**Kick-off: reception robot for hospital hire**

A rental firm wants a wheeled reception robot for hospital lobbies. It has a 21.5 inch touch screen, a head that turns and nods, and two swinging arms. It takes a visitor's symptoms, books an appointment and leads the way to the department, finding its own route. Units travel between sites by van, are pulled and leaned on, and are mended at a depot with hand tools. We plan 500 a year.

- Size: at most 600 mm wide and 1,650 mm tall. With its arms at rest it must turn on the spot in a 1 m passage.
- Mass: at most 60 kg, so that two people can load it.
- Screen: the chosen monitor weighs 5 kg and has VESA 100 mounting with M4 threads. All of it must lie between 650 and 1,350 mm above the floor, for standing and seated users.
- Travel: 1 m/s on level floors, ramps of 1 in 12, door strips of 8 mm.
- Supply: 25.6 V, to suit the depot chargers, and 50 W while serving a visitor. A charge lasts a 10 hour shift: 40% waiting, 40% serving, 20% rolling.
- Rough use: it must neither break nor fall over under a 20 N press on the screen, 150 N leaned on the screen's edge, a 200 N slap on the emergency stop, or a 50 N sideways pull on an arm.
- An emergency stop must halt all motion, and the robot must then stay put, also on a ramp. Staff must be able to push it aside with a flat battery.
- Indoor use, wiped daily with hospital disinfectant. Safety will be assessed to EN ISO 13482.
- Build cost: aim for €6,000 a unit, tooling spread over two years.

Processes and suppliers are open.

# The design

## What the lobby does to it

The robot is tall and narrow, so falling over is the main risk. I take 58 kg with the cables, or 569 N. Within the arms' driven range, the worst brief load is the 50 N pull on a raised arm, whose tip is 1.07 m up: 50 × 1.07 = 54 N m. But the clutch lets a visitor turn an arm upright, and then the same pull makes 50 × 1.64 = 82 N m. A ramp of 1 in 12 pulls back with 569 × 0.083 = 47 N.

## Turning in a metre without falling over

The tilted screen reaches furthest from the middle. Its aerial at the lower corner is 360 mm ahead and 208 to the side, a radius of 416 mm.

| Base | Turning circle | Overturns at | Result |
|---|---|---|---|
| Two driven wheels on the middle line, six casters | 840 mm | about 84 N m sideways | chosen |
| Driven wheels 150 mm further back | 1,100 mm | – | too wide |
| Three omni wheels on a 430 mm circle | 840 mm | 569 × 0.104 = 59 N m | falls at 82 |

The casters stand on a 430 mm circle. With every caster trailing inward by 23 mm, the nearest tipping line is still about 157 mm from the centre of gravity, which I estimate 7 mm ahead of the middle. With one omni wheel ahead, half of that comes off their 107 mm.

The wheel springs let the robot lean before it falls. Sideways it leans 2 degrees, which moves the centre of gravity, about 0.47 m up, 16 mm toward the line. The lower driven wheel stands 33 mm outside the line and gives 4 N m back: 569 × (0.157 − 0.016) + 4 = 84 N m. Diagonally forward, about 71 remain.

Two 12 mm steel plates under the battery, 5 kg in all, balance the screen and hold the base down. A single 15 mm plate of 1.5 kg would leave 79 N m sideways, and a pull on an upright arm would fell the robot. The mass limit leaves 60 − 58 = 2 kg for the changes listed at the end.

## Keeping the driven wheels on the floor

With six casters, rigid driven wheels would hang free at the foot of a ramp. The floor drops there by 215 / 12 / 2 = 9 mm below the base, so each hub motor gets 12 mm of droop and 10 mm of rise. Its milled carrier runs on two 12 mm hardened rods in long ball bushes, under two springs of about 38 N each.

The ramp asks 47 × 0.07 / 2 = 1.6 N m of each wheel. The motors give 4 N m, and their spring-applied brakes hold 3 N m without power. A paddle on the back frees both brakes by cable while it is held out. Let go, they close again, so nobody can leave the robot free on a slope.

## A screen on a boom

The covers can't carry a person's lean, so the screen hangs on the frame. A welded column of two 25 × 25 × 2 steel tubes, 140 mm apart, rises from the deck. A 60 × 80 × 2 tube, bolted to it through the chest, carries the VESA plate at 18 degrees.

A 150 N lean on the lower edge and the screen's weight bend the column with 150 × 0.362 + 49 × 0.28 = 68 N m. That is under 40 MPa in the two uprights, also at their rivet-nut holes; S235 yields at 235. The screen's cables run inside the boom.

## Arms that get pulled

An arm of about 1.2 kg, with its centre 0.25 m out at most, needs 1.2 × 9.81 × 0.25 = 2.9 N m.

- A hobby servo of 3.2 N m would barely lift it, and would draw current to hold it.
- A stepper with a 50:1 worm gearbox, rated 4.5 N m, holds it unpowered. I choose this.

A worm can't be driven backwards, so a slip clutch set to 4 N m protects it when a visitor pulls. An encoder on the shaft still knows the true angle after a slip.

A sideways pull doesn't reach the clutch. It bends the 12 mm shaft with 50 × 0.518 = 26 N m, or 153 MPa. Normalised C45 yields at about 305 MPa, but the sharp step beside the outer bearing needs a fillet and a fatigue check before release. In the upper arm a 34 × 10 mm aluminium spine takes the load, and the shells only cover it. In the forearm a shorter spine holds the outer shell, which takes the pull at the tip.

## A head that gives way

Two servos drive the head through 2:1 gears, 45 degrees to each side and 15 up and down. The nod needs at most 1.7 × 9.81 × 0.05 = 0.8 N m. Servo savers yield at 1 N m on the turn and 2 N m on the nod, so a finger caught under the jaw takes at most (2 + 0.8) / 0.07 = 40 N. ISO/TS 15066 allows a hand 140 N; the pressure at the jaw's edge is still to be measured. The turning shaft is hollow for the cables.

## Skins at 500 a year

Injection tools for a skirt 728 mm tall would weigh heavily on the cost aim. Vacuum forming needs cheap tools, and one tool forms both skirt halves. It can't form bosses, so these covers screw to brackets, posts and cemented tabs. Head and arms need bosses inside and come in small tools, so they are moulded. One set of shells serves both arms.

| Pieces | Material | Process |
|---|---|---|
| Base plate, decks, column plates, brackets | steel S235 | laser-cut, some bent |
| Uprights, rungs, boom | steel S235 tube | sawn, welded |
| Base ring, skirt, torso | ABS | vacuum formed, routed |
| Head, arm shells, collar, stop pod | ABS | injection moulded |
| Visor | polycarbonate | injection moulded |
| Camera hood, seam tabs, sensor cap | ABS | printed |
| Wheel carriers, bearing blocks | aluminium 6061 | milled |
| Neck housing and shaft | aluminium 6061 | turned |
| Arm spines, yoke, head frame | aluminium 5052, 6061 | laser-cut, some bent |
| Guide rods, shoulder shafts | hardened steel, C45 | turned |
| Gears, pinions | aluminium, brass | hobbed |

Motors, casters, computers, sensors, battery and monitor are bought.

## Seeing and stopping

A lidar looks out of a slot above the base ring. A depth camera under the screen watches the floor from 0.65 to 3 m ahead. Braking at 1.6 m/s² from 1.2 m/s takes 1.2² / 3.2 = 0.45 m, and the delay adds 0.24 m. That asks 93 N of grip from driven wheels that carry 217 N, to be tested; if they slip, the top speed must fall.

The front half of the ring floats on rubber and closes a safety edge. Edge and cliff sensors halt the wheel driver by their own wire, so a computer fault can't mask them.

The emergency stop sits on the upper back and faces up, tilted 15 degrees. A slap on it aims at the floor near the leading caster and so hardly tips the robot. It cuts arms and head at once. The wheels brake electrically, and their supply drops 2 to 3 seconds later. The brakes close at standstill, or at the latest then.

## Ten hours from the pack

The pack holds 25.6 × 22 = 563 Wh, of which I use 90%, or 507 Wh. I estimate 33 W waiting, 50 W serving and 64 W rolling at 0.8 m/s, which average 46 W over the shift. A 20 Ah pack would give 461 Wh. That is 10.0 h with nothing to spare, and 9.2 h of unbroken serving, where this one gives 507 / 50 = 10.1 h. It is 135 mm tall and just passes under the column's bolts. The screen dims when nobody is there, and the steppers switch off at rest.

The power trunk climbs the left upright's outer face; data leads keep to the inner faces, the right upright and two combs between the uprights. The head's bundle has free length below the neck to take the twist.

## Building and mending

1. The base plate takes casters, wheel units, sensors and the front ring.
2. Deck and column go on as one frame; battery and rear ring follow from behind.
3. Shelves, boards and computers are fitted, then shoulder motors, arms and neck.
4. The front covers go on, then head frame, boom and screen, and last the rear covers.

The rear covers come off with hex keys alone, which opens most of the electronics.

## Check against the brief

| Target | Verdict |
|---|---|
| 600 wide, 1,650 tall | met: 540 and 1,485 mm |
| Turn in 1 m | met: 840 mm |
| 60 kg | not shown: 58 kg is an estimate, so the first unit must be weighed |
| Van, depot | hand tools met: hex keys, cross-head driver, spanners and circlip pliers undo the screws, nuts and circlip; grips for two people and lashing points aren't in the model yet and must be added |
| Screen height, VESA 100 | met: about 708 to 1,228 mm, with its aerial |
| 1 m/s | met by the drive: 1.2 m/s; grip in braking to be tested |
| Ramp 1 in 12 | torque met; grip at its foot, 47 N from wheels that carry 137 N there, to be tested |
| 8 mm strips | to be tested |
| 25.6 V, 50 W serving | voltage met; 50 W has no margin, to be tested |
| 10 h shift | 507 / 46 = 11.0 h, to be tested; the changes below and the pack's ageing will each take some of it, and their shares must be worked out |
| 20 N press | met: 25 N m at the top edge, against at least 71 |
| 150 N lean | met for tipping and frame: 34 N m at the worst corner, against 71; the monitor's own housing to be tested |
| 200 N slap | tipping met: under 2 N m, against 71; about 140 MPa in the button's steel bracket, which yields at 235, the shoulder deck under it to be tested |
| 50 N pull | tipping met within the driven range: 54 N m against 84; the far casters lift from about 55. With the arm turned upright, 82 against 84 is too close to count on estimates: the wider base below must raise the 84, and a test must prove it; strength of the shaft's step, the 3 mm shoulder deck and the forearm's shell to be worked out and tested |
| Stop and stay put; push when flat | brake torque met: 3 N m against 1.6, and the paddle frees the wheels; their grip when parked on a ramp is to be tested; whether the unpowered head keeps its nod is to be tested, and if it sinks it needs a balance spring |
| Disinfectant, EN ISO 13482 | disinfectant to be tested; EN ISO 13482 missed until the first three weak spots below are put right, then to be assessed |
| €6,000 | not costed; parts, and tooling spread over 1,000 units, must be priced before release; served by formed covers, shared tools, laser-cut steel, but strained by the safety scanner |

Weak spots, all still open. The first three must be put right before release, and the model below doesn't do so yet:

- A steady push of about 71 / 1.125 = 63 N at shoulder height, diagonally from behind, tips the robot when its wheels are held. So can a kerb at full speed. The base must become wider, and heavier by no more than the scanner, the second camera, the grips and the lashing points leave of the last 2 kg, until it withstands a push that the safety assessor accepts. That push has to be agreed, and the ring, skirt, casters and sensors laid out anew for it. For the kerb, the controller slows the robot at steps, to a speed found by test; the test must also show that the depth camera sees a low kerb in time.
- The screen overhangs the base by 92 mm and nothing looks ahead at desk height, so the map must keep that clear. People don't keep to a map, so a second depth camera must look ahead at screen height and stop the robot. Its place, its view past the screen and the way of its lead have to be worked out. The screen's corners swing outside its view, so the controller holds turns on the spot to 20 degrees a second, or 0.35 × 0.416 = 0.15 m/s at the aerial.
- The bumper's stroke suits only about 0.16 m/s. The robot reverses at a creep. Forward, a safety laser scanner must replace the lidar and stop the wheels before they reach anyone; it costs money and is about twice as tall as the 36 mm lidar. The wider base must make room for it; its slot and its stop wiring have to be worked out. Over the shift the pack has 50.7 − 46 = 4.7 W to spare, which the scanner, the second camera and the pack's ageing together must not exceed. While serving, the 50 W leave them only the 1.8 W of the lidar that goes.
- A battery change means taking off the rear skirt, the rear ring, the dock contacts and the battery's keeper. Hand tools do it, but the rental firm must be asked whether its depot can spare the time; if not, the rear covers need a battery door.

design.py (build123d, millimetres) builds the pieces and their assembly, and ends with product, the parts list, where each made piece names the folder of its shop programs. Part 1 of 5:

FILE: design.py
"""Hospital reception robot: two hub wheels, a 21.5 inch touch screen, two swinging arms, and a head that turns and nods."""
import math
from bisect import bisect
from functools import cache
from itertools import accumulate

from build123d import *


TURN_RANGE, NOD_RANGE, SHOULDER_RANGE = (-45, 45), (-15, 15), (-15, 45)

# Base ring and skirt: vacuum-formed ABS
FORMED_WALL, SEAM_GAP, TAPE_T = 3, 0.6, 0.2
RING_R, RING_LOW, RING_TOP, RING_EDGE, RING_DRAFT = 270, 42, 104, 8, 3
STEP_R, STEP_TOP, STEP_NOSE, STEP_SWEEP, STEP_DRAFT, STEP_RIM = 247, 138, -174, 15, 8, 25  # the raised back wall of the lidar slot
SKIRT_HEM, SKIRT_KNEE, SKIRT_SLOPE, WAIST_BLEND = (265, 132), (180, 480), 9, 250  # radius and height of the hem and of the flare's end
WAIST_R, WAIST_Z = 128, 860
GRILLE_Z, GRILLE_PITCH, GRILLE_HOLE, GRILLE_RINGS = 559, 8, 3, (1, 6, 12, 18, 22, 28, 32, 36)
CAP_Z, CAP_SIZE, CAP_PROUD, CAP_PLUG = 431, (57, 19), 6, (50, 13)
# The depth camera looks out under the screen, at the floor from 0.65 to 3 m ahead. A stop from 1.2 m/s takes 240 mm of delay and 450 of braking
DEPTH_Y, DEPTH_Z, DEPTH_TILT, DEPTH_FIELD, DEPTH_CASE, DEPTH_PITCH, DEPTH_EAR = -130, 680, 30, (68, 45), (60, 18, 12), 70, 3
HOOD_BACK, HOOD_THROAT, HOOD_L, HOOD_LIP, HOOD_LIP_R, HOOD_WINDOW, HOOD_WINDOW_Z = (90, 26), (46, 8), 60, 41, 80, (84, 42), 663

# Torso: rows of height, half width, depth behind and depth in front of the seam, fullness (front, back)
TORSO = [(840, 128, 128, 128, (2, 2)), (880, 128, 128, 128, (2, 2)), (900, 128, 128, 128, (2, 2)), (1050, 157, 106, 142, (2.1, 2.2)), (1110, 157, 106, 142, (2.1, 2.2)), (1165, 157, 103, 142, (2, 2.1)),
         (1190, 152, 99, 136, (2, 2)), (1217, 137, 92, 122, (2, 2)), (1238, 119, 85, 106, (2, 2)), (1255, 100, 78, 90, (2, 2)), (1275, 82, 67, 72, (2, 2)), (1300, 60, 50, 52, (2, 2))]
CHEST_Z, CHEST_SLOPE, CHEST_EDGE = 1259, 35, 7
INSET_T, INSET_HALF, INSET_MID, INSET_BACK, INSET_FRONT, INSET_GROOVE = 4, 116, -81, 147, 88, 4
COLLAR = [(0, 61.1, 51.1, 35, 4), (1.5, 61, 51, 35, 4), (7, 54, 48, 35, 3.2), (14, 49.5, 46.3, 33, 2.7), (25, 46.5, 45.2, 30, 2.5), (37, 45.5, 44.5, 26, 2.5), (54, 44.8, 44, 16, 2.5)]  # rise, half width, half depth, slope, wall

# Head: moulded ABS, rows as for the torso
HEAD_Y, HEAD_WALL, VISOR_T, VISOR_LEDGE = -10, 3, 1.5, 5
HEAD = [(1275, 56, 30, 66, (2.2, 2)), (1316, 78, 58, 85, (2.3, 2)), (1350, 89, 82, 94, (2.3, 2)), (1485, 93, 94, 95, (2.3, 2))]
HEAD_ENDS = dict(start=(14, "dome"), end=(88, "dome"))
VISOR = [(0, 1459), (36, 1454), (56, 1442), (68, 1415), (71, 1385), (69, 1346), (60, 1315), (39, 1300), (0, 1296)]  # half width, height
THROAT = (61, 68, 64)  # half width, depth behind and in front of the seam
JAW, JAW_BLEND = [(-70, 1283), (-34, 1307), (0, 1311), (80, 1343)], 60  # y and height of the rim: turned and nodded, it leaves a finger's room over the chest
CAMERA_Z, CAMERA_HOLE = 1441, 20
HEAD_BOSSES = [(x, z) for x in (-78, 78) for z in (1356, 1404)]
HEAD_WELLS = [(-77, 1380), (77, 1380), (-22, 1468), (22, 1468)]
FRAME_DEPTH = 24  # the head frame's face, in front of the seam

# Arms: moulded ABS; rows of distance from the joint, half width, and inner face, seam and outer face from the robot's middle
SHOULDER_Z, UPPER_ARM_LENGTH, ARM_SWING, ELBOW_BEND, ARM_WALL = 1125, 245, 19, 36, 2.5
UPPER_ARM = [(-58, 29, 161, 168, 178), (-25, 39, 161, 171, 188), (7, 46, 162, 179, 205), (47, 48, 169, 194, 222),
             (97, 48, 183, 210, 236), (157, 45, 196, 221, 245), (212, 42, 214, 229, 250), (285, 40, 221, 233, 252)]
UPPER_ARM_ENDS = dict(start=(18, "dome"), end=(30, "dome"))
FOREARM = [(-29, 30, 190, 207, 218), (50, 34, 184, 204, 219), (110, 34, 180, 201, 217), (165, 34, 177, 195, 213), (210, 36, 172, 182, 208), (300, 36, 168, 182, 201)]
FOREARM_ENDS = dict(start=(36, "dome"), end=(45, "dome"))
UPPER_WELLS = [(s, side * 23, level) for s, level in ((40, 204), (168, 231)) for side in (-1, 1)]
FORE_WELLS = [(s, side * 19, level) for s, level in ((40, 201), (176, 190)) for side in (-1, 1)]
SPINE_T, FORE_SPINE_T, SPINE_TOP, SPINE_LOW, FORE_SPINE = 10, 8, 173, 228, 198  # the arm spines (about 50 MPa under 50 N sideways at the tip) and their inner faces
UPPER_BOSSES = [(s, side * y, level + SPINE_T) for s, y, level in ((0, 25, SPINE_TOP), (222, 10, SPINE_LOW)) for side in (-1, 1)]
FORE_RIBS, RIB_T = (24, 60, 96, 118), 1.3  # they bear on the spine's whole width: a twist of 5 N m pulls three screws with 50 N each
FORE_BOSSES = [(s, side * 14, FORE_SPINE + FORE_SPINE_T) for s in FORE_RIBS[:3] for side in (-1, 1)]
ELBOW_D, HUB_D = 32, 16
BOSS_D, PILOT_D, WELL_D, WELL_FLOOR = 5.6, 2.4, 6.4, 2.5  # for ST2.9 screws

# Touch screen
SCREEN_W, SCREEN_H, SCREEN_T, SCREEN_CORNER, SCREEN_ACTIVE = 316, 522, 42, 14, (268, 477)
SCREEN_AT, SCREEN_TILT = (0, -281, 980), 18
LIDAR_Y, LIDAR_HOLE = -218, 81
LIDAR_D, LIDAR_H = 52, 36  # its opening leaves more room than the bumper has stroke
VESA, BAY = 100, (48, 64, 10)  # VESA MIS-D 100, and the socket bay between its holes

# Chassis
PLATE_R, PLATE_Z, PLATE_T, SHEET_T = 253, 70, 5, 2
PLATE_TOP = PLATE_Z + PLATE_T
WHEEL_D, WHEEL_W, TRACK, AXLE_D, AXLE_FLAT, AXLE_END = 140, 44, 380, 16, 6.5, 122
BRAKE_D, BRAKE_T, BRAKE_SUNK = 70, 16, 5
LEVER_L, LEVER_RISE, LEVER_SUNK, LEVER_T, LEVER_SWING, SHEATH_RISE = 30, 41, 10, 4, 13, 84  # the brake's release lever and its cable stop, from the axle
RELEASE_X = (TRACK - WHEEL_W) / 2 + BRAKE_SUNK - LEVER_SUNK
GROMMET_HOLE, GROMMET_BORE, GROMMET_HEAD, GROMMET_L, GROMMET_FINGER, GROMMET_BARB = 12, 9.5, (15, 1.5), 10, 3, 0.5
GUIDE_X, GUIDE_Y, GUIDE_D, GUIDE_L, GUIDE_SPIGOT, TRAVEL = 141, 48, 12, 127, (10, 4.5), (-12, 10)  # the foot of a 5 degree ramp takes 9.5 mm of droop
BUSH_D, BUSH_L, BUSH_PLAY = 21, 57, 0.02  # LM12LUU, bonded in its bore
CARRIER_T, CARRIER_HALF, CARRIER_WAIST, CARRIER_LOW, CARRIER_EAR, CARRIER_TOP, CARRIER_WINDOW = 30, 64, 24, -6, 21, 82, (62, 42, 8)  # heights from the axle
CLAMP_T, CLAMP_PITCH, BRIDGE_T = 8, (16, 32), 8
SPRING_D, SPRING_WIRE, SPRING_COILS, SPRING_FREE, SPRING_FITTED = 18, 1.8, 12, 68, 50  # 38 N each: the drive wheels carry 217 N, and 137 N at the foot of a ramp
CASTER_R, CASTER_TURNS = 215, (57, -57, 123, -123, 0, 180)
CASTER_PITCH, CASTER_TRAIL, CASTER_D, CASTER_PLATE_T = 48, 23, 50, 2
CASTER_WASHER = (6.4, 12, 1.6)  # it keeps the screws of the tail caster and the counterweights below the battery's way
PLATE_WINDOW, PLATE_WINDOW_Y = (164, 92, 15), -82
WEIGHT, WEIGHT_T, WEIGHT_Y, WEIGHT_NOTCH, WEIGHT_SCREWS = (176, 173), 12, 118.5, 96, [(70, 192), (-70, 192), (70, 45), (-70, 45)]  # two plates balance the screen and hold the base down; the notch clears the tail caster's swing
ROD_THREAD = 16  # M6 in the ends of posts and guide rods
GUIDE_WASHER, BUMPER_WASHER = (6.4, 17, 3), (4.3, 12, 1)  # DIN 7349 and ISO 7093
POSTS, POST_D, POST_L = [(x, y) for y in (-100, 85, 170) for x in (103, -103)], 16, 150
DECK_R, DECK_T, SIDE_WAYS = 212, 3, [(130, 100), (-130, 100), (-66, 180)]
DECK_TOP = PLATE_TOP + POST_L + DECK_T
RING_POSTS = [(side * x, y) for x, y in ((227, 40), (152, 172)) for side in (1, -1)]
BUMPER_POSTS = [(side * x, y) for x, y in ((225, -40), (48, -136)) for side in (1, -1)]  # the front half of the ring floats on rubber, as a bumper
BUMPER_GIVE, BUMPER_HOLE, BUMPER_LUG, MOUNT_D, MOUNT_L, MOUNT_THREAD = {1: 3, -1: 9}, 4.5, 18, 15, 25, 6  # the seam stays open until the ring has bottomed on the plate
EAR_R, EAR_W, EAR_Y = 261, 24, -17  # two ears of the plate stop the ring after 4 mm to the side
EDGE_R, EDGE_H, EDGE_FOOT, EDGE_SWEEP, EDGE_LEAD = 264.5, 12, 3, 80, 32  # the safety edge behind it: degrees to each side, and where its lead leaves
RING_POST_D, RING_HOLE, RING_SLEEVE_L, RING_RISE = 12, 8.5, 3.2, STEP_TOP - FORMED_WALL - PLATE_TOP
BUMPER_RISE = RING_RISE - MOUNT_L
BATTERY, BATTERY_Y, GUARD_Y, GUARD_W = (175, 150, 135), 107, 128, 50  # it passes 4 mm under the column bolts
GUARD_SCREWS = [(x, GUARD_Y + y) for x in (102, -102) for y in (-15, 15)]
PAD, PAD_FITTED, KEEPER, KEEPER_SCREWS = (100, 25, 5), 3.5, (140, 40), [(62, 212), (-62, 212)]
KEEPER_Y = BATTERY_Y + BATTERY[1] / 2 + PAD_FITTED
LIDAR_Z, LIDAR_PITCH, LIDAR_FEET = 89, 28, [(x, LIDAR_Y + y) for x in (56, -56) for y in (-12, 12)]
LIDAR_RISE = LIDAR_Z - SHEET_T - PLATE_TOP
DOCK_Y, DOCK_Z, DOCK_X, DOCK_HOLE, DOCK_BLOCK, DOCK_SCREW_X, CONTACT_D, CONTACT_L = 236, 85, (28, -28), 17, (80, 20, 20), 10, 14, 24
RECEIVER_D, RECEIVER_HOLE, RECEIVER_FLANGE, RECEIVER_BOSS = 10, 12, 2, 6
SONAR_X, SONAR_Y, SONAR_CASE, SONAR_PITCH, SONAR_D, SONAR_REACH, SONAR_HOLE = 130, 195, (26, 20, 20), 18, 16, 37, 19
CLIFF_R, CLIFF_TURNS, CLIFF_PITCH, CLIFF_EAR, CLIFF_HOLE = 235, (23, 154, -23, -154), 37, 1.5, 14  # degrees from the front; the rear pair stands beside the battery's way

# Shelves and boards
SHELF, SHELF_Y, SHELF_PITCH, SHELF_RISE = (170, 110), 97, (156, 64), (30, 80)
SHELF_POSTS = [(x * SHELF_PITCH[0] / 2, SHELF_Y + 15 + y * SHELF_PITCH[1] / 2) for x in (1, -1) for y in (-1, 1)]
SHELF_Z = (DECK_TOP + SHELF_RISE[0], DECK_TOP + sum(SHELF_RISE) + SHEET_T)
UNIT_PITCH = (134, 70)  # the flanges of the wheel driver and of the motion computer
POWER_BOARD, POWER_HOLES, POWER_Y = (176, 96), [(x, y) for x in (83, 0, -83) for y in (43, -43)], -128
JOINT_BOARD, JOINT_PITCH, JOINT_Z = (152, 96), (140, 84), 750
FACE_BOARD, FACE_PITCH, FACE_Z = (122, 52), (112, 40), 1386
SENSOR_BOARD, SENSOR_PITCH = (84, 52), (74, 42)
BOARD_T, BOARD_RISE, JOINT_RISE, FACE_RISE, CAMERA_RISE = 1.6, 12, 10, 20, 35
MODULE, MODULE_PITCH, IMU_AT, AMPLIFIER_Y = (56, 40), 46, (-150, -30), -60
HOST_Z, HOST_PITCH = 570, (140, 60)
DRIVER_CASE, MOTION_CASE, HOST_CASE = (120, 97, 34), (120, 100, 40), (126, 80, 34)
STUD = {3: 4, 4: 8}  # of the standoffs
CLINCH_HOLE = 5.4  # for M4 clinch nuts
RIVET_HOLE, RIVET_HEAD, RIVET_THREAD = {3: 5, 4: 6}, {3: 0.8, 4: 1}, {3: (-4.5, -8.2), 4: (-5.5, -10)}  # blind rivet nuts
SPRING_WASHER = (5.3, 11, 1.2)  # DIN 6796
PANEL_Z, PANEL_WINDOW, PANEL_W, PANEL_SUNK, PANEL_X, PANEL_SCREWS = 275, (80, 34), 92, 9, 20, [(30, 188), (-30, 188)]
SPEAKER_Y, SPEAKER_PITCH, SPEAKER_CUT, RUNG_SCREW_X = -140, 81.5, 93, 15

# Column and cover brackets
TUBE, TUBE_WALL, TUBE_CORNER, UPRIGHT_X, RUNG_Z = 25, 2, 3, 70, (470, 740, 880)
FOOT, FOOT_T, FOOT_PITCH, CABLE_WAY = (200, 130), 6, (170, 100), (96, 100)
WAIST_PLATE_Z, WAIST_PLATE_R, WAIST_TURN = 828, 120, 40
SHOULDER_DECK_Z, SHOULDER_DECK_T = 1096, 3
UPRIGHT_L, RUNG_L = SHOULDER_DECK_Z - SHOULDER_DECK_T - DECK_TOP - FOOT_T, 2 * UPRIGHT_X - TUBE
COMB_PITCH, COMB_TIE, HEAD_TIE_Z = 20, 14, 1346
TIE_MOUNTS, TIE_MOUNT = [(-90, 120), (-114, 10), (-150, 55)], (19, 19, 5)
BRACKET_W, BRACKET_HOLES, BRACKET_FEET, BRACKET_GAP = 14, (20, 44), (14, 26), 0.4
SEAM_SCREW_Y, SEAM_LUG_X, SEAM_LUG_T, SEAM_Z = 18, 192, 12, (DECK_TOP + BRACKET_HOLES[0], 540)
BOOM_Z, BOOM_W, BOOM_H, BOOM_PLATE_T, BOOM_PITCH, BOOM_BORE, VESA_T = 967, 60, 80, 6, (38, 58), 40, 3
STOP_Y, STOP_Z, STOP_TILT, STOP_THREAD = 124, 1205, 15, (22, 1.5)  # the stop button faces up, so that a slap on it aims at the leading caster and tips nothing
STOP_T, STOP_W, STOP_HEEL, STOP_FOOT, STOP_HOLE, STOP_SCREWS = 4, 40, 52, (84, 22), 22.5, [(35, 77), (-35, 77)]  # IEC 60947-5-1 panel hole
POD_W, POD_WALL, POD_EDGE, POD_RIM, POD_LEDGE = 56, 2.5, 6, 73, (148, 100)
POD_BELLY, POD_HOOD = [(60, 1124), (108, 1126), (142, 1160)], [(90, 1247), (60, 1248)]  # y and height; the hood fills the opening that the button passes
HANDLE_Z, HANDLE_PAN, HANDLE_WALL, HANDLE_WINDOW, HANDLE_SCREWS = 770, (76, 64, 26), 4, (68, 56), [(12, 16), (-12, 16)]  # the brake release, on the back
HANDLE_T, HANDLE_W, HANDLE_FEET, FERRULE_PITCH, FERRULE_L = 3, 40, [(12, 106), (-12, 106)], 16, 12
PADDLE, PADDLE_PIVOT, PADDLE_CRANK, PADDLE_SWING, PIN_D = (58, 26, 4), (-22, -5), 13, 30, 5  # it draws both cables by 6.8 mm

# Shoulders: distances from the robot's middle
SHOULDER_HOLE, SHAFT_D, SHAFT_END, SHAFT_FLAT, FLANGE_D, FLANGE_T, FLANGE_CIRCLE = 22, 12, 85, 5, 40, 6, 30
MOTOR_FACE, MOTOR_PLATE_T, MOTOR_HOLES, MOTOR_FEET = 47, 3, [(y, z) for y in (10, -30) for z in (-14, 14)], [(x, y) for x in (64, 78) for y in (-27, 27)]
OUTPUT_D, OUTPUT_FLAT = 8, 3.5
CLUTCH_AT, CLUTCH_D, CLUTCH_L, DISC_L, COUPLING_L, COUPLING_SCREW_Z, TENON = 56, 32, 20, 7, 12, 5, (7, 2.5)
BLOCK_AT, BLOCK_T, BLOCK_HALF, BLOCK_TOP, BLOCK_FEET, BLOCK_HEAD = 114, 26, 34, 45, (14, 48), (9, 48)
ARM_BEARING = (12, 28, 8)  # 6001
PRESS_IN, SLIDE_ON = 0.02, 0.01  # outer rings are pressed in by their own faces (N7); the slow shafts then slide through the inner rings (g6)
ENCODER_T, ENCODER_R, ENCODER_HUB, ENCODER_GAP, ENCODER_SCREW_Z, SENSOR_AT, SENSOR_T = 10, 27, 26, 8, 4, (9, 23), 7
SPINE_W, SPINE_PAD, FORE_SPINE_W, FORE_SPINE_ENDS, SPINE_BEND = 34, 62, 40, (10, 123), 16
ELBOW_CIRCLE, ELBOW_SCREWS, ELBOW_BORE, ELBOW_L = 21, 5, 10, SPINE_LOW - FORE_SPINE - FORE_SPINE_T

# Neck and head frame
CHEST_HOLE, INSET_HOLE, COLLAR_LUG_Z, COLLAR_LUG_R, COLLAR_LUG_T = 130, 98, 1282, 35, 3
NECK_BRIDGE_Z, HOUSING_D, HOUSING_SPIGOT, HOUSING_FLANGE, HOUSING_SCREW_R, HOUSING_LOW, HOUSING_TOP = 1208, 46, 44, (84, 4), 33, 1204, 1262
COLLAR_TURNS, HOUSING_TURNS, NECK_SHEET_T = (210, 270, 330), (45, -45), 3
LIMIT_R, LIMIT_PAST, LIMIT_HEAD, LIMIT_PIN = 28, 2, 10, (6, 16)  # the head's hard stops lie so many degrees past its ranges
COLLAR_RISE = COLLAR_LUG_Z - NECK_BRIDGE_Z - HOUSING_FLANGE[1]
NECK_D, NECK_BORE, NECK_LOW, NECK_FLAT, NECK_FLANGE, YOKE_Z, YOKE_PITCH = 25, 18, 1183, 11.5, (44, 6), 1292, 24
NECK_BEARING, NOD_BEARING = (25, 37, 7), (8, 16, 5)  # 6805 and F688
NOD_PRESS_IN, NOD_FLANGE = 0.01, (18, 1.1)  # a miniature bearing takes a lighter fit
WAVE_WASHER = (8.2, 10.4, 0.7)  # fitted height, 0.3 to 1.1: the pair takes up 0.8 either way in the bent widths of yoke and fork
HOUSING_BORE, NECK_COLLAR_D, CLIP_GROOVE, PIN_COLLAR, YOKE_W = 34, 28.5, (23.9, 1.3), (10, 2.2), 34
GEAR_HUB, GEAR_SCREW_Z, PINION_BORE, SECTOR_BORE = 38, 11, 6.5, 8.5
GEAR_MODULE, PINION_TEETH, WHEEL_TEETH, GEAR_T, BACKLASH = 1, 36, 72, 6, 0.1
GEAR_CENTRES, GEAR_Z = GEAR_MODULE * (PINION_TEETH + WHEEL_TEETH) / 2, 1187
SERVO_HOLES, SERVO_WINDOW, SERVO_MID, SERVO_EAR, HORN_FACE, HORN_CIRCLE = [(x, y) for x in (-34.85, 14.65) for y in (-5, 5)], (41, 20.6), -10.1, 2.5, 21.5, 14
SERVO_RISE, SPLINE, SAVER = 4, (5.9, 15.5), (20, 9.5)
SAVER_TORQUE = {"head turn": 1, "head nod": 2}  # N m on the head at which each saver is set to yield: about 30 N on what is caught under the jaw
NOD_Z, YOKE_HALF, YOKE_T, CHEEK_X, SECTOR_T, SECTOR_SCREWS = 1335, 27, 3, 31, 12, [(-6, 16), (6, 16)]
FORK_SCREWS = [(x, z) for x in (-16, 16) for z in (1333, 1352)]
MIC_Z, MIC_PITCH, CAMERA_PITCH, REAR_RISE = 1336, 80, 40, 25
MIC_RISE, MIC_BLOCK, MIC_PORTS, MIC_HOLE, DUCT, BOOT_WALL, BOOT_SQUEEZE, BOOT_GRIP = 45, (68, 10, 6), (-30, -10, 10, 30), 1.5, (3, 6.5), 1.5, 0.4, 0.6
WELL_Y = HEAD_Y - FRAME_DEPTH + NECK_SHEET_T + REAR_RISE


def outline(x, y0, y1, z0, z1, n, mid, slope, side):
    """The outline across X at x: y0 to y1 wide at height mid, z0 to z1 high. n: 2 an ellipse, 3 full, 6 nearly square; (above, below) if they differ. Both halves lean in from mid by slope, the draft."""
    y, half, edges = (y0 + y1) / 2, (y1 - y0) / 2, []
    for high, power in zip((z1 - mid, z0 - mid), n if isinstance(n, tuple) else (n, n)):
        if abs(high) < 1e-6:
            edges.append(Edge.make_line((x, y1, mid), (x, y0, mid)))
            continue
        lean = min(slope * abs(high), 0.6 * half)
        turns = [k * math.pi / 400 for k in range(401)]
        rise = [abs(math.sin(t)) ** (2 / power) if 0 < k < 400 else 0 for k, t in enumerate(turns)]
        fine = [Vector(x, y + (half - lean * r) * math.copysign(abs(math.cos(t)) ** (2 / power), math.cos(t)), mid + high * r) for t, r in zip(turns, rise)]
        run = [0, *accumulate((b - a).length for a, b in zip(fine, fine[1:]))]
        spots = [(bisect(run, s := run[-1] * k / 12) - 1, s) for k in range(1, 12)]
        points = [fine[0], *(fine[i] + (fine[i + 1] - fine[i]) * ((s - run[i]) / (run[i + 1] - run[i])) for i, s in spots), fine[-1]]
        ways = [Vector(0, -lean, way * high).normalized() * (run[-1] / 12) for way in (1, -1)]
        edges.append(Edge.make_spline(points, ways, parameters=list(range(13)), scale=False))
    return Wire([edges[side < 0], Edge.make_line((x, y0, mid), (x, y1, mid))] if side else edges)


def rounded(s, depth, how):
    """Rows that close the end s over depth: a "dome", a barrel about "y" or "z" (which narrows at its tip, for draft), or "flat" with an edge of that radius."""
    x, y0, y1, z0, z1, n, mid = s
    y, out = (y0 + y1) / 2, []
    for f in (0.12 if abs(depth) < 60 else 0.03, 0.2, 0.3, 0.4, 0.5, 0.6, 0.7, 0.8, 0.87, 0.93, 0.97, 0.99, 1):
        fy, fz = {"dome": (f, f), "y": (1, f), "z": (f, 1 - (1 - f) ** 4 * 1.3), "flat": (1, 1)}[how]
        edge = abs(depth) * (1 - f) * (how == "flat")
        out.append((x + depth * (1 - math.sqrt(1 - f * f)), y + (y0 - y) * fy + edge, y + (y1 - y) * fy - edge, mid + (z0 - mid) * fz + edge, mid + (z1 - mid) * fz - edge, n, mid))
    return out


def even(rows):
    """Rows at even steps, on curves that pass through the given ones and never overshoot them: a loft through uneven sections bulges."""
    flat = [(*r[:5], *(r[5] if isinstance(r[5], tuple) else (r[5], r[5])), r[6]) for r in rows]
    steps = [math.hypot(b[0] - a[0], max(abs(v - u) for u, v in zip(a[1:5], b[1:5]))) for a, b in zip(flat, flat[1:])]
    rates = [[(v - u) / h for u, v in zip(a, b)] for a, b, h in zip(flat, flat[1:], steps)]
    slopes = [rates[0], *([2 * p * q / (p + q) if p * q > 0 else 0 for p, q in zip(a, b)] for a, b in zip(rates, rates[1:])), rates[-1]]
    out, count = [], min(max(round(sum(steps) / 9), 20), 46)
    for i in range(count):
        s, k = i * sum(steps) / (count - 1), 0
        while k < len(steps) - 1 and s > steps[k]:
            s, k = s - steps[k], k + 1
        t, h = s / steps[k], steps[k]
        r = [(1 + 2 * t) * (1 - t) ** 2 * a + t * (1 - t) ** 2 * h * p + t * t * (3 - 2 * t) * b + t * t * (t - 1) * h * q for a, b, p, q in zip(flat[k], flat[k + 1], slopes[k], slopes[k + 1])]
        out.append((*r[:5], (r[5], r[6]), r[7]))
    return out


def laid(rows, wall, start, end, past):
    rows = [(*r[:5], r[5] if len(r) > 5 else 2.5, r[6] if len(r) > 6 else (r[3] + r[4]) / 2) for r in rows]
    if wall:
        slope = lambda k, i: (rows[min(k + 1, len(rows) - 1)][i] - rows[max(k - 1, 0)][i]) / (rows[min(k + 1, len(rows) - 1)][0] - rows[max(k - 1, 0)][0])
        rows = [(r[0], *(r[i] + wall * math.hypot(1, slope(k, i)) * (1 if i % 2 else -1) for i in range(1, 5)), *r[5:]) for k, r in enumerate(rows)]
    for way, how in ((1, start), (-1, end)):
        first, rest = (rows[0], rows[1:]) if way > 0 else (rows[-1], rows[-2::-1])
        first = (first[0] + way * (wall if how else -past * bool(wall)), *first[1:])
        rows = ((rounded(first, way * max(how[0] - wall, 1), how[1]) if how else [first]) + rest)[::way]
    return even(rows)


def body(rows, wall=0.0, start=None, end=None, side=0, past=1.0, draft=1.5, at=Plane.XY):
    """A smooth solid along X through rows (x, y0, y1, z0, z1, n, mid); n and mid may be left off; mid = z0 (a flat bottom) is for solid bodies with square or dome ends only.
    start, end: (depth, "dome", "y", "z" or "flat") closes that end inside the first or last x, round or with an edge radius, and the next row lies further in than depth; None cuts it square and leaves it open.
    With wall: the room inside, which runs past an open end. side: 1 or -1 gives only what lies above or below mid; a room then reaches 1 past it, so that a half shell is the one less the other. at: where X, Y and Z lie."""
    rows = [(*r[:6], r[6] - side * bool(wall)) for r in laid(rows, wall, start, end, past)]
    near = [(rows[max(k - 1, 0)], rows[min(k + 1, len(rows) - 1)]) for k in range(len(rows))]
    steep = [min(math.hypot(1, max(abs(b[1] - a[1]), abs(b[2] - a[2])) / (b[0] - a[0])), 4) for a, b in near]
    return Solid.make_loft([at * outline(*r, math.tan(math.radians(draft)) * s, side) for r, s in zip(rows, steep)])


UP = (Align.CENTER, Align.CENTER, Align.MIN)
DOWN = (Align.CENTER, Align.CENTER, Align.MAX)
SIDES = (1, -1)  # the robot's left, then its right
ABOVE, BELOW, AHEAD, BEHIND, LEFT, RIGHT = (0, 0, 1), (0, 0, -1), (0, -1, 0), (0, 1, 0), (1, 0, 0), (-1, 0, 0)


def sin(degrees):
    return math.sin(math.radians(degrees))


def cos(degrees):
    return math.cos(math.radians(degrees))


def tan(degrees):
    return math.tan(math.radians(degrees))


def upright(y):
    """Where the rows of torso and head lie: X up, Z to the front."""
    return Plane((0, y, 0), x_dir=(0, 0, 1), z_dir=(0, -1, 0))


def seam(side):
    """Where a front (1) or rear (-1) cover is trimmed."""
    return Plane((0, -side * SEAM_GAP / 2, 0), z_dir=(0, -side, 0))


def trunk_rows(rows):
    return [(z, -half, half, -back, front, n, 0) for z, half, back, front, n in rows]


def arm_rows(rows):
    return [(s, -half, half, inner, outer, (2.6, 2.2), seam) for s, half, inner, seam, outer in rows]


CHEST = Plane((0, 0, CHEST_Z), x_dir=(1, 0, 0), z_dir=(0, -sin(CHEST_SLOPE), cos(CHEST_SLOPE)))
SCREEN = Plane(SCREEN_AT, x_dir=(1, 0, 0), z_dir=(0, -cos(SCREEN_TILT), sin(SCREEN_TILT)))
STOP = Plane((0, STOP_Y, STOP_Z), x_dir=(1, 0, 0), z_dir=(0, sin(STOP_TILT), cos(STOP_TILT)))
DEPTH = Plane((0, DEPTH_Y, DEPTH_Z), x_dir=(1, 0, 0), z_dir=(0, -cos(DEPTH_TILT), -sin(DEPTH_TILT)))


# ---------------------------------------------------------------- base ring

def step_plan(inset):
    """The plan of the raised step: round, and cut back in a vee to clear the lidar's view."""
    nose = STEP_NOSE + inset / cos(STEP_SWEEP)
    with BuildSketch(mode=Mode.PRIVATE) as plan:
        Circle(STEP_R - inset, mode=Mode.ADD)
        Polygon((0, nose), (300, nose + 300 * tan(STEP_SWEEP)), (300, 300), (-300, 300), (-300, nose + 300 * tan(STEP_SWEEP)), align=None, mode=Mode.INTERSECT)
        fillet(plan.vertices().filter_by(lambda v: v.Y < -50), 45 - inset)
    return plan.sketch


@cache
def ring_body(inset=0, low=RING_LOW):
    """The whole base ring as a solid, or with inset the room inside it."""
    with BuildPart() as ring:
        with Locations((0, 0, low)):
            Cone(RING_R - inset + (RING_LOW - low) * tan(RING_DRAFT), RING_R - inset - (RING_TOP - inset - RING_LOW) * tan(RING_DRAFT), RING_TOP - inset - low, align=UP)
        fillet(ring.edges().sort_by(Axis.Z)[-1], RING_EDGE - inset)
        extrude(Pos(0, 0, RING_TOP - inset) * step_plan(inset * tan(45 - STEP_DRAFT / 2)), amount=STEP_TOP - RING_TOP, taper=STEP_DRAFT)
        fillet(ring.edges().group_by(Axis.Z)[-1], 2 * FORMED_WALL - inset)
    return ring.part


def rear_ports():
    """The openings for the dock contacts, the dock receiver and the sonars, as x and diameter."""
    return [(x, DOCK_HOLE) for x in DOCK_X] + [(0, RECEIVER_HOLE)] + [(side * SONAR_X, SONAR_HOLE) for side in SIDES]


def ring_opening(side):
    """The opening for the chassis. The front half keeps a lug for each of the two mounts behind the lidar."""
    with BuildSketch(mode=Mode.PRIVATE) as opening:
        add(step_plan(STEP_RIM))
        if side > 0:
            add(holes(BUMPER_LUG, BUMPER_POSTS[2:]), mode=Mode.SUBTRACT)
            fillet(opening.vertices().filter_by(lambda v: abs(abs(v.X) - BUMPER_POSTS[2][0]) < BUMPER_LUG), 4)
    return opening.sketch


def ring_half(side):
    with BuildPart() as half:
        add(ring_body())
        add(ring_body(FORMED_WALL, RING_LOW - 5), mode=Mode.SUBTRACT)
        extrude(Pos(0, 0, RING_TOP) * ring_opening(side), amount=50, mode=Mode.SUBTRACT)
        with Locations((0, LIDAR_Y, RING_TOP)):
            Cylinder(LIDAR_HOLE / 2, 12, mode=Mode.SUBTRACT)
        with Locations(*[(x, y, STEP_TOP) for x, y in RING_POSTS]):
            Cylinder(RING_HOLE / 2, 10, mode=Mode.SUBTRACT)
        with Locations(*[(x, y, STEP_TOP) for x, y in BUMPER_POSTS]):
            Cylinder(BUMPER_HOLE / 2, 10, mode=Mode.SUBTRACT)
        for x, d in rear_ports():
            with Locations(Location((x, RING_R, DOCK_Z), (90, 0, 0))):
                Cylinder(d / 2, 120, mode=Mode.SUBTRACT)
        split(bisect_by=seam(side).offset(BUMPER_GIVE[side]))
    return half.part


def make_base_ring_front():
    return ring_half(1)


def make_base_ring_rear():
    return ring_half(-1)


# ---------------------------------------------------------------- skirt

@cache
def skirt_line(inset=0):
    """The skirt's profile from hem to waist: a flare, a cone, a blend and a short cylinder."""
    (hem_r, hem_z), (knee_r, knee_z) = SKIRT_HEM, SKIRT_KNEE
    flare = 2 * math.degrees(math.atan2(hem_r - knee_r, knee_z - hem_z)) - SKIRT_SLOPE
    knee = (knee_r - inset * cos(SKIRT_SLOPE), knee_z - inset * sin(SKIRT_SLOPE))
    corner = (WAIST_R - inset, knee[1] + (knee[0] - WAIST_R + inset) / tan(SKIRT_SLOPE))
    with BuildLine(mode=Mode.PRIVATE) as line:
        TangentArc((hem_r - inset * cos(flare), hem_z - inset * sin(flare)), knee, tangent=(-sin(flare), cos(flare)))
        FilletPolyline(knee, corner, (WAIST_R - inset, WAIST_Z), radius=WAIST_BLEND + inset)
    return Plane.XZ * Wire(line.edges().sort_by(Axis.Y))


def on_skirt(z, turn=0):
    """The plane that touches the skirt at this height, so many degrees round from the front; its Y runs up the slope."""
    low, high = 0, 1
    for _ in range(30):
        low, high = (low, (low + high) / 2) if (skirt_line() @ ((low + high) / 2)).Z > z else ((low + high) / 2, high)
    spot, way = skirt_line() @ low, skirt_line() % low
    return Plane(Rot(0, 0, turn - 90) * Plane(spot, x_dir=(0, 1, 0), z_dir=(way.Z, 0, -way.X)).location)


@cache
def skirt_body(inset=0, past=0):
    """The whole skirt as a solid, or with inset the room inside it, which runs past both ends."""
    line = skirt_line(inset)
    foot, top = line @ 0 - (line % 0) * past, line @ 1 + (line % 1) * past
    corners = [Vector(0, 0, top.Z), Vector(0, 0, foot.Z)]
    rest = Wire.make_polygon([line @ 1, *([top, *corners, foot] if past else corners), line @ 0], close=False)
    with BuildPart() as skirt:
        revolve(Face(Wire([*line.edges(), *rest.edges()])), Axis.Z)
    return skirt.part


def grille_holes():
    """Rings of sound holes, as x and height."""
    return [(k * GRILLE_PITCH * sin(360 * i / count), GRILLE_Z - k * GRILLE_PITCH * cos(360 * i / count)) for k, count in enumerate(GRILLE_RINGS) for i in range(count)]


def skirt_half(side):
    with BuildPart() as half:
        add(skirt_body())
        add(skirt_body(FORMED_WALL, 20), mode=Mode.SUBTRACT)
        split(bisect_by=seam(side))
        with Locations(*waist_seats(0, side)):
            Cylinder(4.5 / 2, 12, mode=Mode.SUBTRACT)
    return half.part


def make_skirt_front():
    with BuildPart() as skirt:
        add(skirt_half(1))
        with BuildSketch(Plane.XZ.offset(120)):
            with Locations(*grille_holes()):
                Circle(GRILLE_HOLE / 2)
            with Locations((0, CAP_Z)):
                SlotOverall(*CAP_PLUG)
            with Locations((0, HOOD_WINDOW_Z)):
                RectangleRounded(*HOOD_WINDOW, 8)  # behind the screen
        extrude(amount=90, mode=Mode.SUBTRACT)
    return skirt.part


def make_skirt_rear():
    with BuildPart() as skirt:
        add(skirt_half(-1))
        with BuildSketch(Plane.XZ.offset(-100)):
            with Locations((0, PANEL_Z)):
                RectangleRounded(*PANEL_WINDOW, 8)
            with Locations((0, HANDLE_Z)):
                RectangleRounded(*HANDLE_WINDOW, 8)
        extrude(amount=-160, mode=Mode.SUBTRACT)
        with Locations(*seam_seats()):
            CounterSinkHole(3.4 / 2, 7.4 / 2, 8, 90)
    return skirt.part


def make_sensor_cap():
    """Blanks an unused sensor port."""
    face = on_skirt(CAP_Z).offset(CAP_PROUD)
    with BuildPart() as cap:
        with BuildSketch(Plane.XZ.offset(170)):
            with Locations((0, CAP_Z)):
                SlotOverall(*CAP_SIZE)
        extrude(amount=40)
        split(bisect_by=face, keep=Keep.BOTTOM)
        fillet(cap.faces().sort_by(Axis.Y)[0].edges(), 2)
        add(skirt_body(-0.05), mode=Mode.SUBTRACT)
        with BuildSketch(Plane.XZ.offset(-face.origin.Y - 3)):
            with Locations((0, CAP_Z)):
                SlotOverall(CAP_PLUG[0] - 0.4, CAP_PLUG[1] - 0.4)
        extrude(amount=-10)
        with BuildSketch(Plane.XZ.offset(-face.origin.Y - 3)):
            with Locations((0, CAP_Z)):
                SlotOverall(CAP_PLUG[0] - 4, CAP_PLUG[1] - 4)
        extrude(amount=-10, mode=Mode.SUBTRACT)
    return cap.part


def make_camera_hood():
    """A funnel, cemented behind the skirt's window, that aims the depth camera; Z is the line of sight."""
    spread = [2 * HOOD_L * tan(field / 2) for field in DEPTH_FIELD]
    with BuildPart() as hood:
        for (wide, high), wider, mode in ((HOOD_BACK, 10, Mode.ADD), (HOOD_THROAT, spread[0], Mode.SUBTRACT)):
            with BuildSketch():
                Rectangle(wide, high)
            with BuildSketch(Plane.XY.offset(HOOD_L)):
                Rectangle(wide + wider, high + spread[1])
            loft(mode=mode)
        add(DEPTH.location.inverse() * skirt_body(FORMED_WALL + 0.05, 20), mode=Mode.INTERSECT)
        with Locations(Location((0, 0, HOOD_LIP - HOOD_LIP_R), (90, 0, 0))):
            Cylinder(HOOD_LIP_R, 2 * HOOD_L, mode=Mode.INTERSECT)  # blunts the lower lip
        with Locations(*under(pair(DEPTH_PITCH), 0)):
            Hole(PILOT_D / 2, 8)
    return hood.part


def seam_piece(z, lug):
    """A joining tab: cemented into the front skirt, it reaches across the seam and takes the rear skirt's screw."""
    r = on_skirt(z, 90).origin.X
    with BuildPart() as tab:
        with Locations((r - 16, 0, z)):
            Box(30, 2 * SEAM_SCREW_Y + 20, 22, align=(Align.MIN, Align.CENTER, Align.CENTER))
        add(Rot(0, 0, 90) * skirt_body(FORMED_WALL + 0.05, 20), mode=Mode.INTERSECT)
        if lug:
            with Locations((SEAM_LUG_X - 9, 0, z)):
                Box(r - SEAM_LUG_X - 6, SEAM_LUG_T, 22, align=(Align.MIN, Align.CENTER, Align.CENTER))
            with Locations(Location((SEAM_LUG_X, 0, z), (90, 0, 0))):
                Hole(5 / 2)
        with Locations(*[seam_seat(z, 90, way) for way in SIDES]):
            Cylinder(4 / 2, 2 * (FORMED_WALL + 9), mode=Mode.SUBTRACT)
    return tab.part


def make_seam_block():
    return seam_piece(SEAM_Z[0], True)


def make_seam_tab():
    return seam_piece(SEAM_Z[1], False)


def seam_seat(z, turn, way):
    return on_skirt(z, turn + way * math.degrees(SEAM_SCREW_Y / on_skirt(z, 90).origin.X)).offset(0.2).location


def seam_seats():
    return [seam_seat(z, side * 90, side) for z in SEAM_Z for side in SIDES]


def waist_seats(row, side):
    """Where the screws of the skirt (row 0) and of the torso (row 1) bear, in front (1) or behind (-1)."""
    z = WAIST_PLATE_Z + BRACKET_HOLES[row]
    return [Rot(0, 0, turn + 90 - 90 * side) * Location((0, -WAIST_R, z), (90, 0, 0)) for turn in (-WAIST_TURN, WAIST_TURN)]


def chest_seats(side):
    """Where the torso's upper screws bear; Y points down."""
    rim = max((upright(0) * outline(SHOULDER_DECK_Z - SHOULDER_DECK_T - BRACKET_HOLES[0], *trunk_rows(TORSO)[4][1:], 0, side)).edges(), key=lambda edge: edge.length)
    seats = []
    for share in (0.36, 0.64):
        spot, out = rim @ share, (rim % share).cross(Vector(0, 0, 1))
        out *= math.copysign(1, out.Y * spot.Y)
        seats.append(Plane(spot, x_dir=out.cross(Vector(0, 0, 1)), z_dir=out).location)
    return seats


# ---------------------------------------------------------------- torso, inset and collar

def torso_body(side, wall=0):
    """The front (1) or rear (-1) half of the torso as a solid, or with wall the room inside it. The front has the sloping chest."""
    half = body(even(trunk_rows(TORSO)) if wall else trunk_rows(TORSO), wall, side=side, draft=0, at=upright(0))
    if side > 0:
        half = half.split(CHEST.offset(-INSET_T - TAPE_T - wall), Keep.BOTTOM)
        half = half.fillet(CHEST_EDGE - wall, [half.faces().filter_by(CHEST)[0].edges().sort_by(SortBy.LENGTH)[-1]])
    return half


def torso_half(side):
    with BuildPart() as half:
        add(torso_body(side))
        add(torso_body(side, FORMED_WALL), mode=Mode.SUBTRACT)
        split(bisect_by=seam(side))
        split(bisect_by=Plane.XY.offset(WAIST_Z + SEAM_GAP))
        if side > 0:
            with BuildSketch(CHEST):
                Circle(CHEST_HOLE / 2)
            extrude(amount=-12, mode=Mode.SUBTRACT)
        else:
            split(bisect_by=CHEST.offset(-INSET_T - TAPE_T), keep=Keep.BOTTOM)
        with Locations(Location((0, 0, SHOULDER_Z), (0, 90, 0))):
            Hole(SHOULDER_HOLE / 2)
        with Locations(*waist_seats(1, side), *chest_seats(side)):
            Cylinder(4.5 / 2, 12, mode=Mode.SUBTRACT)
        with BuildSketch(Plane.XZ.offset(side * 70)):
            if side > 0:
                with Locations((0, BOOM_Z)):
                    RectangleRounded(BOOM_W + 4, BOOM_H + 4, 6)
            else:
                add(pod_window())
        extrude(amount=side * 80, mode=Mode.SUBTRACT)
    return half.part


def make_torso_front():
    return torso_half(1)


def make_torso_rear():
    return torso_half(-1)


def pod_top(y, inset=0):
    return STOP_Z + (STOP_Y - y) * tan(STOP_TILT) - inset / cos(STOP_TILT)


def pod_window():
    """The rear torso's opening, which slides over button and pod."""
    low, high = POD_BELLY[0][1], POD_HOOD[-1][1]
    with BuildSketch(mode=Mode.PRIVATE) as window:
        with Locations((0, (low + high) / 2)):
            RectangleRounded(POD_W + 1, high - low, POD_EDGE)
    return window.sketch


def pod_body(inset=0):
    """The stop button's pod as a solid, or with inset the room inside it. It is open toward the front."""
    with BuildPart() as pod:
        with BuildSketch(Plane.YZ) as profile:
            Polygon(*POD_BELLY, *[(y, pod_top(y)) for y in POD_LEDGE], *POD_HOOD, align=None)
            fillet(profile.vertices(), POD_EDGE + 1)
            if inset:
                offset(amount=-inset)
        extrude(amount=POD_W, both=True)
        split(bisect_by=Plane((0, POD_RIM, 0), z_dir=BEHIND))
        for side in SIDES:
            split(bisect_by=Plane((side * (POD_W / 2 - inset), POD_RIM, 0), z_dir=(-side, -tan(1.5), 0)))
        fillet(pod.edges().filter_by(lambda edge: edge.center().Y > POD_RIM + 1 and abs(edge.center().X) > 1), POD_EDGE - inset)
    return pod.part


def make_stop_pod():
    with BuildPart() as pod:
        add(pod_body())
        add(pod_body(POD_WALL), mode=Mode.SUBTRACT)
        with Locations(STOP.location):
            Hole(STOP_HOLE / 2, 2 * POD_WALL)
    return pod.part


def inset_plan(inset):
    with BuildSketch(mode=Mode.PRIVATE) as plan:
        for depth, keep in ((INSET_BACK, Keep.BOTTOM), (INSET_FRONT, Keep.TOP)):
            add(Ellipse(INSET_HALF - inset, depth - inset, mode=Mode.PRIVATE).face().split(Plane.XZ, keep))
    return Pos(0, INSET_MID) * plan.sketch


def make_chest_inset():
    with BuildPart() as inset:
        extrude(inset_plan(0), amount=INSET_T, dir=(0, 0, -1))
        extrude(inset_plan(INSET_GROOVE - 1.5) - inset_plan(INSET_GROOVE + 1.5), amount=1.5, dir=(0, 0, -1), mode=Mode.SUBTRACT)
        Hole(INSET_HOLE / 2)
    return inset.part


def collar_ring(rise, half, depth, slope):
    return Wire([Edge.make_spline([Vector(half * sin(a), depth * cos(a), rise + depth * cos(a) * tan(slope)) for a in range(0, 360, 15)], periodic=True, parameters=list(range(25)))])


def collar_body(share):
    """The collar as a solid, less this share of its wall: a short land, then the flare."""
    rings = [collar_ring(rise, half - share * wall, depth - share * wall, slope) for rise, half, depth, slope, wall in COLLAR]
    return Solid.make_loft(rings[:2]).fuse(Solid.make_loft(rings[1:]))


def collar_lugs():
    """Three lugs for the inside screws: their rounds, and what is taken from them above and for the screws."""
    level, turns, clip = Pos(0, 0, COLLAR_LUG_Z - CHEST_Z), [Rot(0, 0, turn) for turn in COLLAR_TURNS], collar_body(0.5)
    rounds = [peg(level * turn * Pos(COLLAR_LUG_R + 4, 0), 16, 50, 1.5) & clip for turn in turns]
    above = peg(level * Pos(0, 0, COLLAR_LUG_T), 2 * (COLLAR_LUG_R + 6), 30, 0.6)
    return rounds, above.fuse(*[peg(level * turn * Pos(COLLAR_LUG_R, 0), 3.4, COLLAR_LUG_T + 1, 1) for turn in turns])


def make_neck_collar():
    rounds, hollow = collar_lugs()
    with BuildPart() as collar:
        add(collar_body(0))
        add(collar_body(1), mode=Mode.SUBTRACT)
        add(rounds)
        add(hollow, mode=Mode.SUBTRACT)
    return collar.part


# ---------------------------------------------------------------- moulded shells

def peg(seat, d, length, draft):
    """A drafted round that grows from its seat along the seat's Z."""
    return Solid.make_cone(d / 2, d / 2 + length * tan(draft), length, Plane(seat))


def reach(solid, seat):
    """How far it is from a seat to the solid's skin."""
    axis = Plane(seat).location.z_axis
    return max((spot - axis.position).dot(axis.direction) for spot, _ in solid.find_intersection_points(axis))


def rib(seat, length=100, height=20, draft=0.6):
    """A drafted rib across the seat's X, which grows along its Z."""
    return seat * Solid.make_loft([Pos(0, 0, z) * Face.make_rect(RIB_T + 2 * z * tan(draft), length).outer_wire() for z in (0, height)], ruled=True)

def shell_features(rows, wall, ends, bosses, wells, at=Plane.XY, ribs=()):
    """What stands inside a half shell, and what is sunk into it from outside: screw bosses and ribs, and the wells for the screws' heads."""
    clip = body(rows, wall / 2, at=at, **ends)
    pilots = [peg(seat * Pos(0, 0, -1), PILOT_D, min(reach(clip, seat) + (0.5 if ribs else -1.5), 24), -0.6) for seat in bosses]
    inside = [(peg(seat, BOSS_D, 90, 0.6) & clip) - pilot for seat, pilot in zip(bosses, pilots)]
    inside += [solid for seat in ribs for solid in ((rib(seat) & clip) - pilots).solids()]
    inside += [peg(seat, WELL_D + 3.4, 90, 0.75) & clip for seat in wells]
    outside = [peg(seat * Pos(0, 0, WELL_FLOOR), WELL_D, 90, 0.75) + peg(seat, 3.2, WELL_FLOOR + 1, 0.5) for seat in wells]
    return inside, outside


def half_shell(rows, wall, side, ends, inside, outside, notches=(), at=Plane.XY):
    with BuildPart() as shell:
        add(body(rows, side=side, at=at, **ends))
        add(body(rows, wall, side=side, at=at, **ends), mode=Mode.SUBTRACT)
        add(inside)
        for hollow in [*outside, *notches]:
            add(hollow, mode=Mode.SUBTRACT)
    return shell.part


def arm_shell(rows, ends, side, bosses, wells, holes, ribs=()):
    """The outer (1) or inner (-1) shell of an arm; holes: where hubs pass, and their diameters."""
    rows = arm_rows(rows)
    if side > 0:
        inside, outside = shell_features(rows, ARM_WALL, ends, [Pos(*spot) for spot in bosses + wells], [], ribs=ribs)
    else:
        inside, outside = shell_features(rows, ARM_WALL, ends, [], [Location(spot, (180, 0, 0)) for spot in wells])
    outside += [peg(Location(spot, (90 - 90 * side, 0, 0)), d + 1, 60, 1.5) for spot, d in holes]
    return dict(rows=rows, wall=ARM_WALL, side=side, ends=ends, inside=inside, outside=outside)


def upper_arm(side):
    hubs = [((0, 0, SPINE_TOP - 3), HUB_D), ((UPPER_ARM_LENGTH, 0, SPINE_LOW - 3), ELBOW_D)]
    return arm_shell(UPPER_ARM, UPPER_ARM_ENDS, side, UPPER_BOSSES, UPPER_WELLS, hubs if side < 0 else [])


def forearm(side):
    ribs = [Pos(s, 0, FORE_SPINE + FORE_SPINE_T) for s in FORE_RIBS]
    return arm_shell(FOREARM, FOREARM_ENDS, side, FORE_BOSSES, FORE_WELLS, [((0, 0, FORE_SPINE + 12), ELBOW_D)] if side > 0 else [], ribs)


def make_upper_arm_outer():
    return half_shell(**upper_arm(1))


def make_upper_arm_inner():
    return half_shell(**upper_arm(-1))


def make_forearm_outer():
    return half_shell(**forearm(1))


def make_forearm_inner():
    return half_shell(**forearm(-1))


def visor_prism(inset, lean=0):
    """The visor's outline, drawn forward from the head's middle; lean: how much wider it is at the front."""
    middle, high, wide = (VISOR[0][1] + VISOR[-1][1]) / 2, (VISOR[0][1] - VISOR[-1][1]) / 2, max(x for x, _ in VISOR)
    rims = []
    for depth, less in ((30, inset + lean * 0.4), (110, inset - lean * 0.6)):
        halves = [[Vector(side * x * (1 - less / wide), HEAD_Y - depth, middle + (z - middle) * (1 - less / high)) for x, z in VISOR] for side in SIDES]
        rims.append(Wire([Edge.make_spline(half, [(side, 0, 0), (-side, 0, 0)]) for half, side in zip(halves, SIDES)]))
    return Solid.make_loft(rims, ruled=True)


def jaw_relief(side):
    """What is cut away under the jaw line of the front (1) or rear (-1) shell."""
    with BuildPart(mode=Mode.PRIVATE) as relief:
        with BuildSketch(Plane.YZ):
            with BuildLine():
                FilletPolyline(*JAW, radius=JAW_BLEND)
                Polyline(JAW[-1], (JAW[-1][0], HEAD[0][0] - 10), (JAW[0][0], HEAD[0][0] - 5), JAW[0])
            make_face()
        extrude(amount=HEAD[-1][1], both=True)
        split(bisect_by=upright(HEAD_Y + side), keep=Keep.TOP if side > 0 else Keep.BOTTOM)
    return relief.part.solid()


def head_shell(side):
    rows, at = trunk_rows(HEAD), upright(HEAD_Y)
    wells = [Location((x, WELL_Y, z), (-90, 0, 0)) for x, z in HEAD_WELLS]
    bosses = [Location((x, HEAD_Y - FRAME_DEPTH, z), (90, 0, 0)) for x, z in HEAD_BOSSES]
    inside, outside = shell_features(rows, HEAD_WALL, HEAD_ENDS, *((bosses, []) if side > 0 else ([], wells)), at)
    throat = Solid.extrude(Face(at * outline(HEAD[0][0] - 10, -THROAT[0], THROAT[0], -THROAT[1], THROAT[2], 2.3, -3, 0.05, 0)), (0, 0, 40))
    if side > 0:
        outside += [visor_prism(0, 2) - body(rows, VISOR_T + 0.05, side=1, at=at, **HEAD_ENDS), visor_prism(VISOR_LEDGE, 2)]
    else:
        outside.append(jaw_relief(side))
    return dict(rows=rows, wall=HEAD_WALL, side=side, ends=HEAD_ENDS, inside=inside, outside=outside, notches=[throat + jaw_relief(side)] if side > 0 else [], at=at)


def make_head_front():
    return half_shell(**head_shell(1))


def make_head_rear():
    return half_shell(**head_shell(-1))


def visor_ports():
    camera = peg(Location((0, HEAD_Y - 60, CAMERA_Z), (90, 0, 0)), CAMERA_HOLE - 1, 60, 1.5)
    return [camera] + [peg(seat, MIC_HOLE, 30, 0.5) for seat in capsules()]  # a sound hole for each microphone


def capsules():
    """Where the four microphones lie, facing the visor."""
    return [Location((x, HEAD_Y - FRAME_DEPTH - MIC_RISE - MIC_BLOCK[2], MIC_Z), (90, 0, 0)) for x in MIC_PORTS]


def make_visor():
    rows, at = trunk_rows(HEAD), upright(HEAD_Y)
    with BuildPart() as visor:
        add(body(rows, side=1, at=at, **HEAD_ENDS))
        add(visor_prism(0.8, -1), mode=Mode.INTERSECT)
        add(body(rows, VISOR_T, side=1, at=at, **HEAD_ENDS), mode=Mode.SUBTRACT)
        add(visor_ports(), mode=Mode.SUBTRACT)
    return visor.part


def boot_bodies():
    """The microphone boot as a solid, and its hollow: a cap on the array, and a duct from each capsule that presses on the visor."""
    visor, ducts = body(trunk_rows(HEAD), VISOR_T, side=1, at=upright(HEAD_Y), **HEAD_ENDS), []
    face = Plane.XZ.offset(-capsules()[0].position.Y)
    for seat in capsules():
        spot, normal = min(visor.find_intersection_points(seat.z_axis), key=lambda hit: hit[0].Y)
        lip = Plane(spot, z_dir=normal * -math.copysign(1, normal.Y)).offset(BOOT_SQUEEZE)
        ducts.append(peg(seat, DUCT[1], 30, -0.5).split(lip, Keep.BOTTOM))
    with BuildPart() as whole:
        with Locations(face.location * Pos(0, MIC_Z, BOOT_WALL)):
            Box(MIC_BLOCK[0] + 2 * BOOT_WALL, MIC_BLOCK[1] + 2 * BOOT_WALL, 3 * BOOT_WALL, align=DOWN)
        add(ducts)
    with BuildPart() as hollow:
        with Locations(face.location * Pos(0, MIC_Z)):
            Box(MIC_BLOCK[0] - BOOT_GRIP, MIC_BLOCK[1] - BOOT_GRIP, 2 * BOOT_WALL, align=DOWN)
        add([peg(seat, DUCT[0], 30, -0.5) for seat in capsules()])
    return whole.part, hollow.part


def make_microphone_boot():
    whole, hollow = boot_bodies()
    with BuildPart() as boot:
        add(whole)
        add(hollow, mode=Mode.SUBTRACT)
    return boot.part
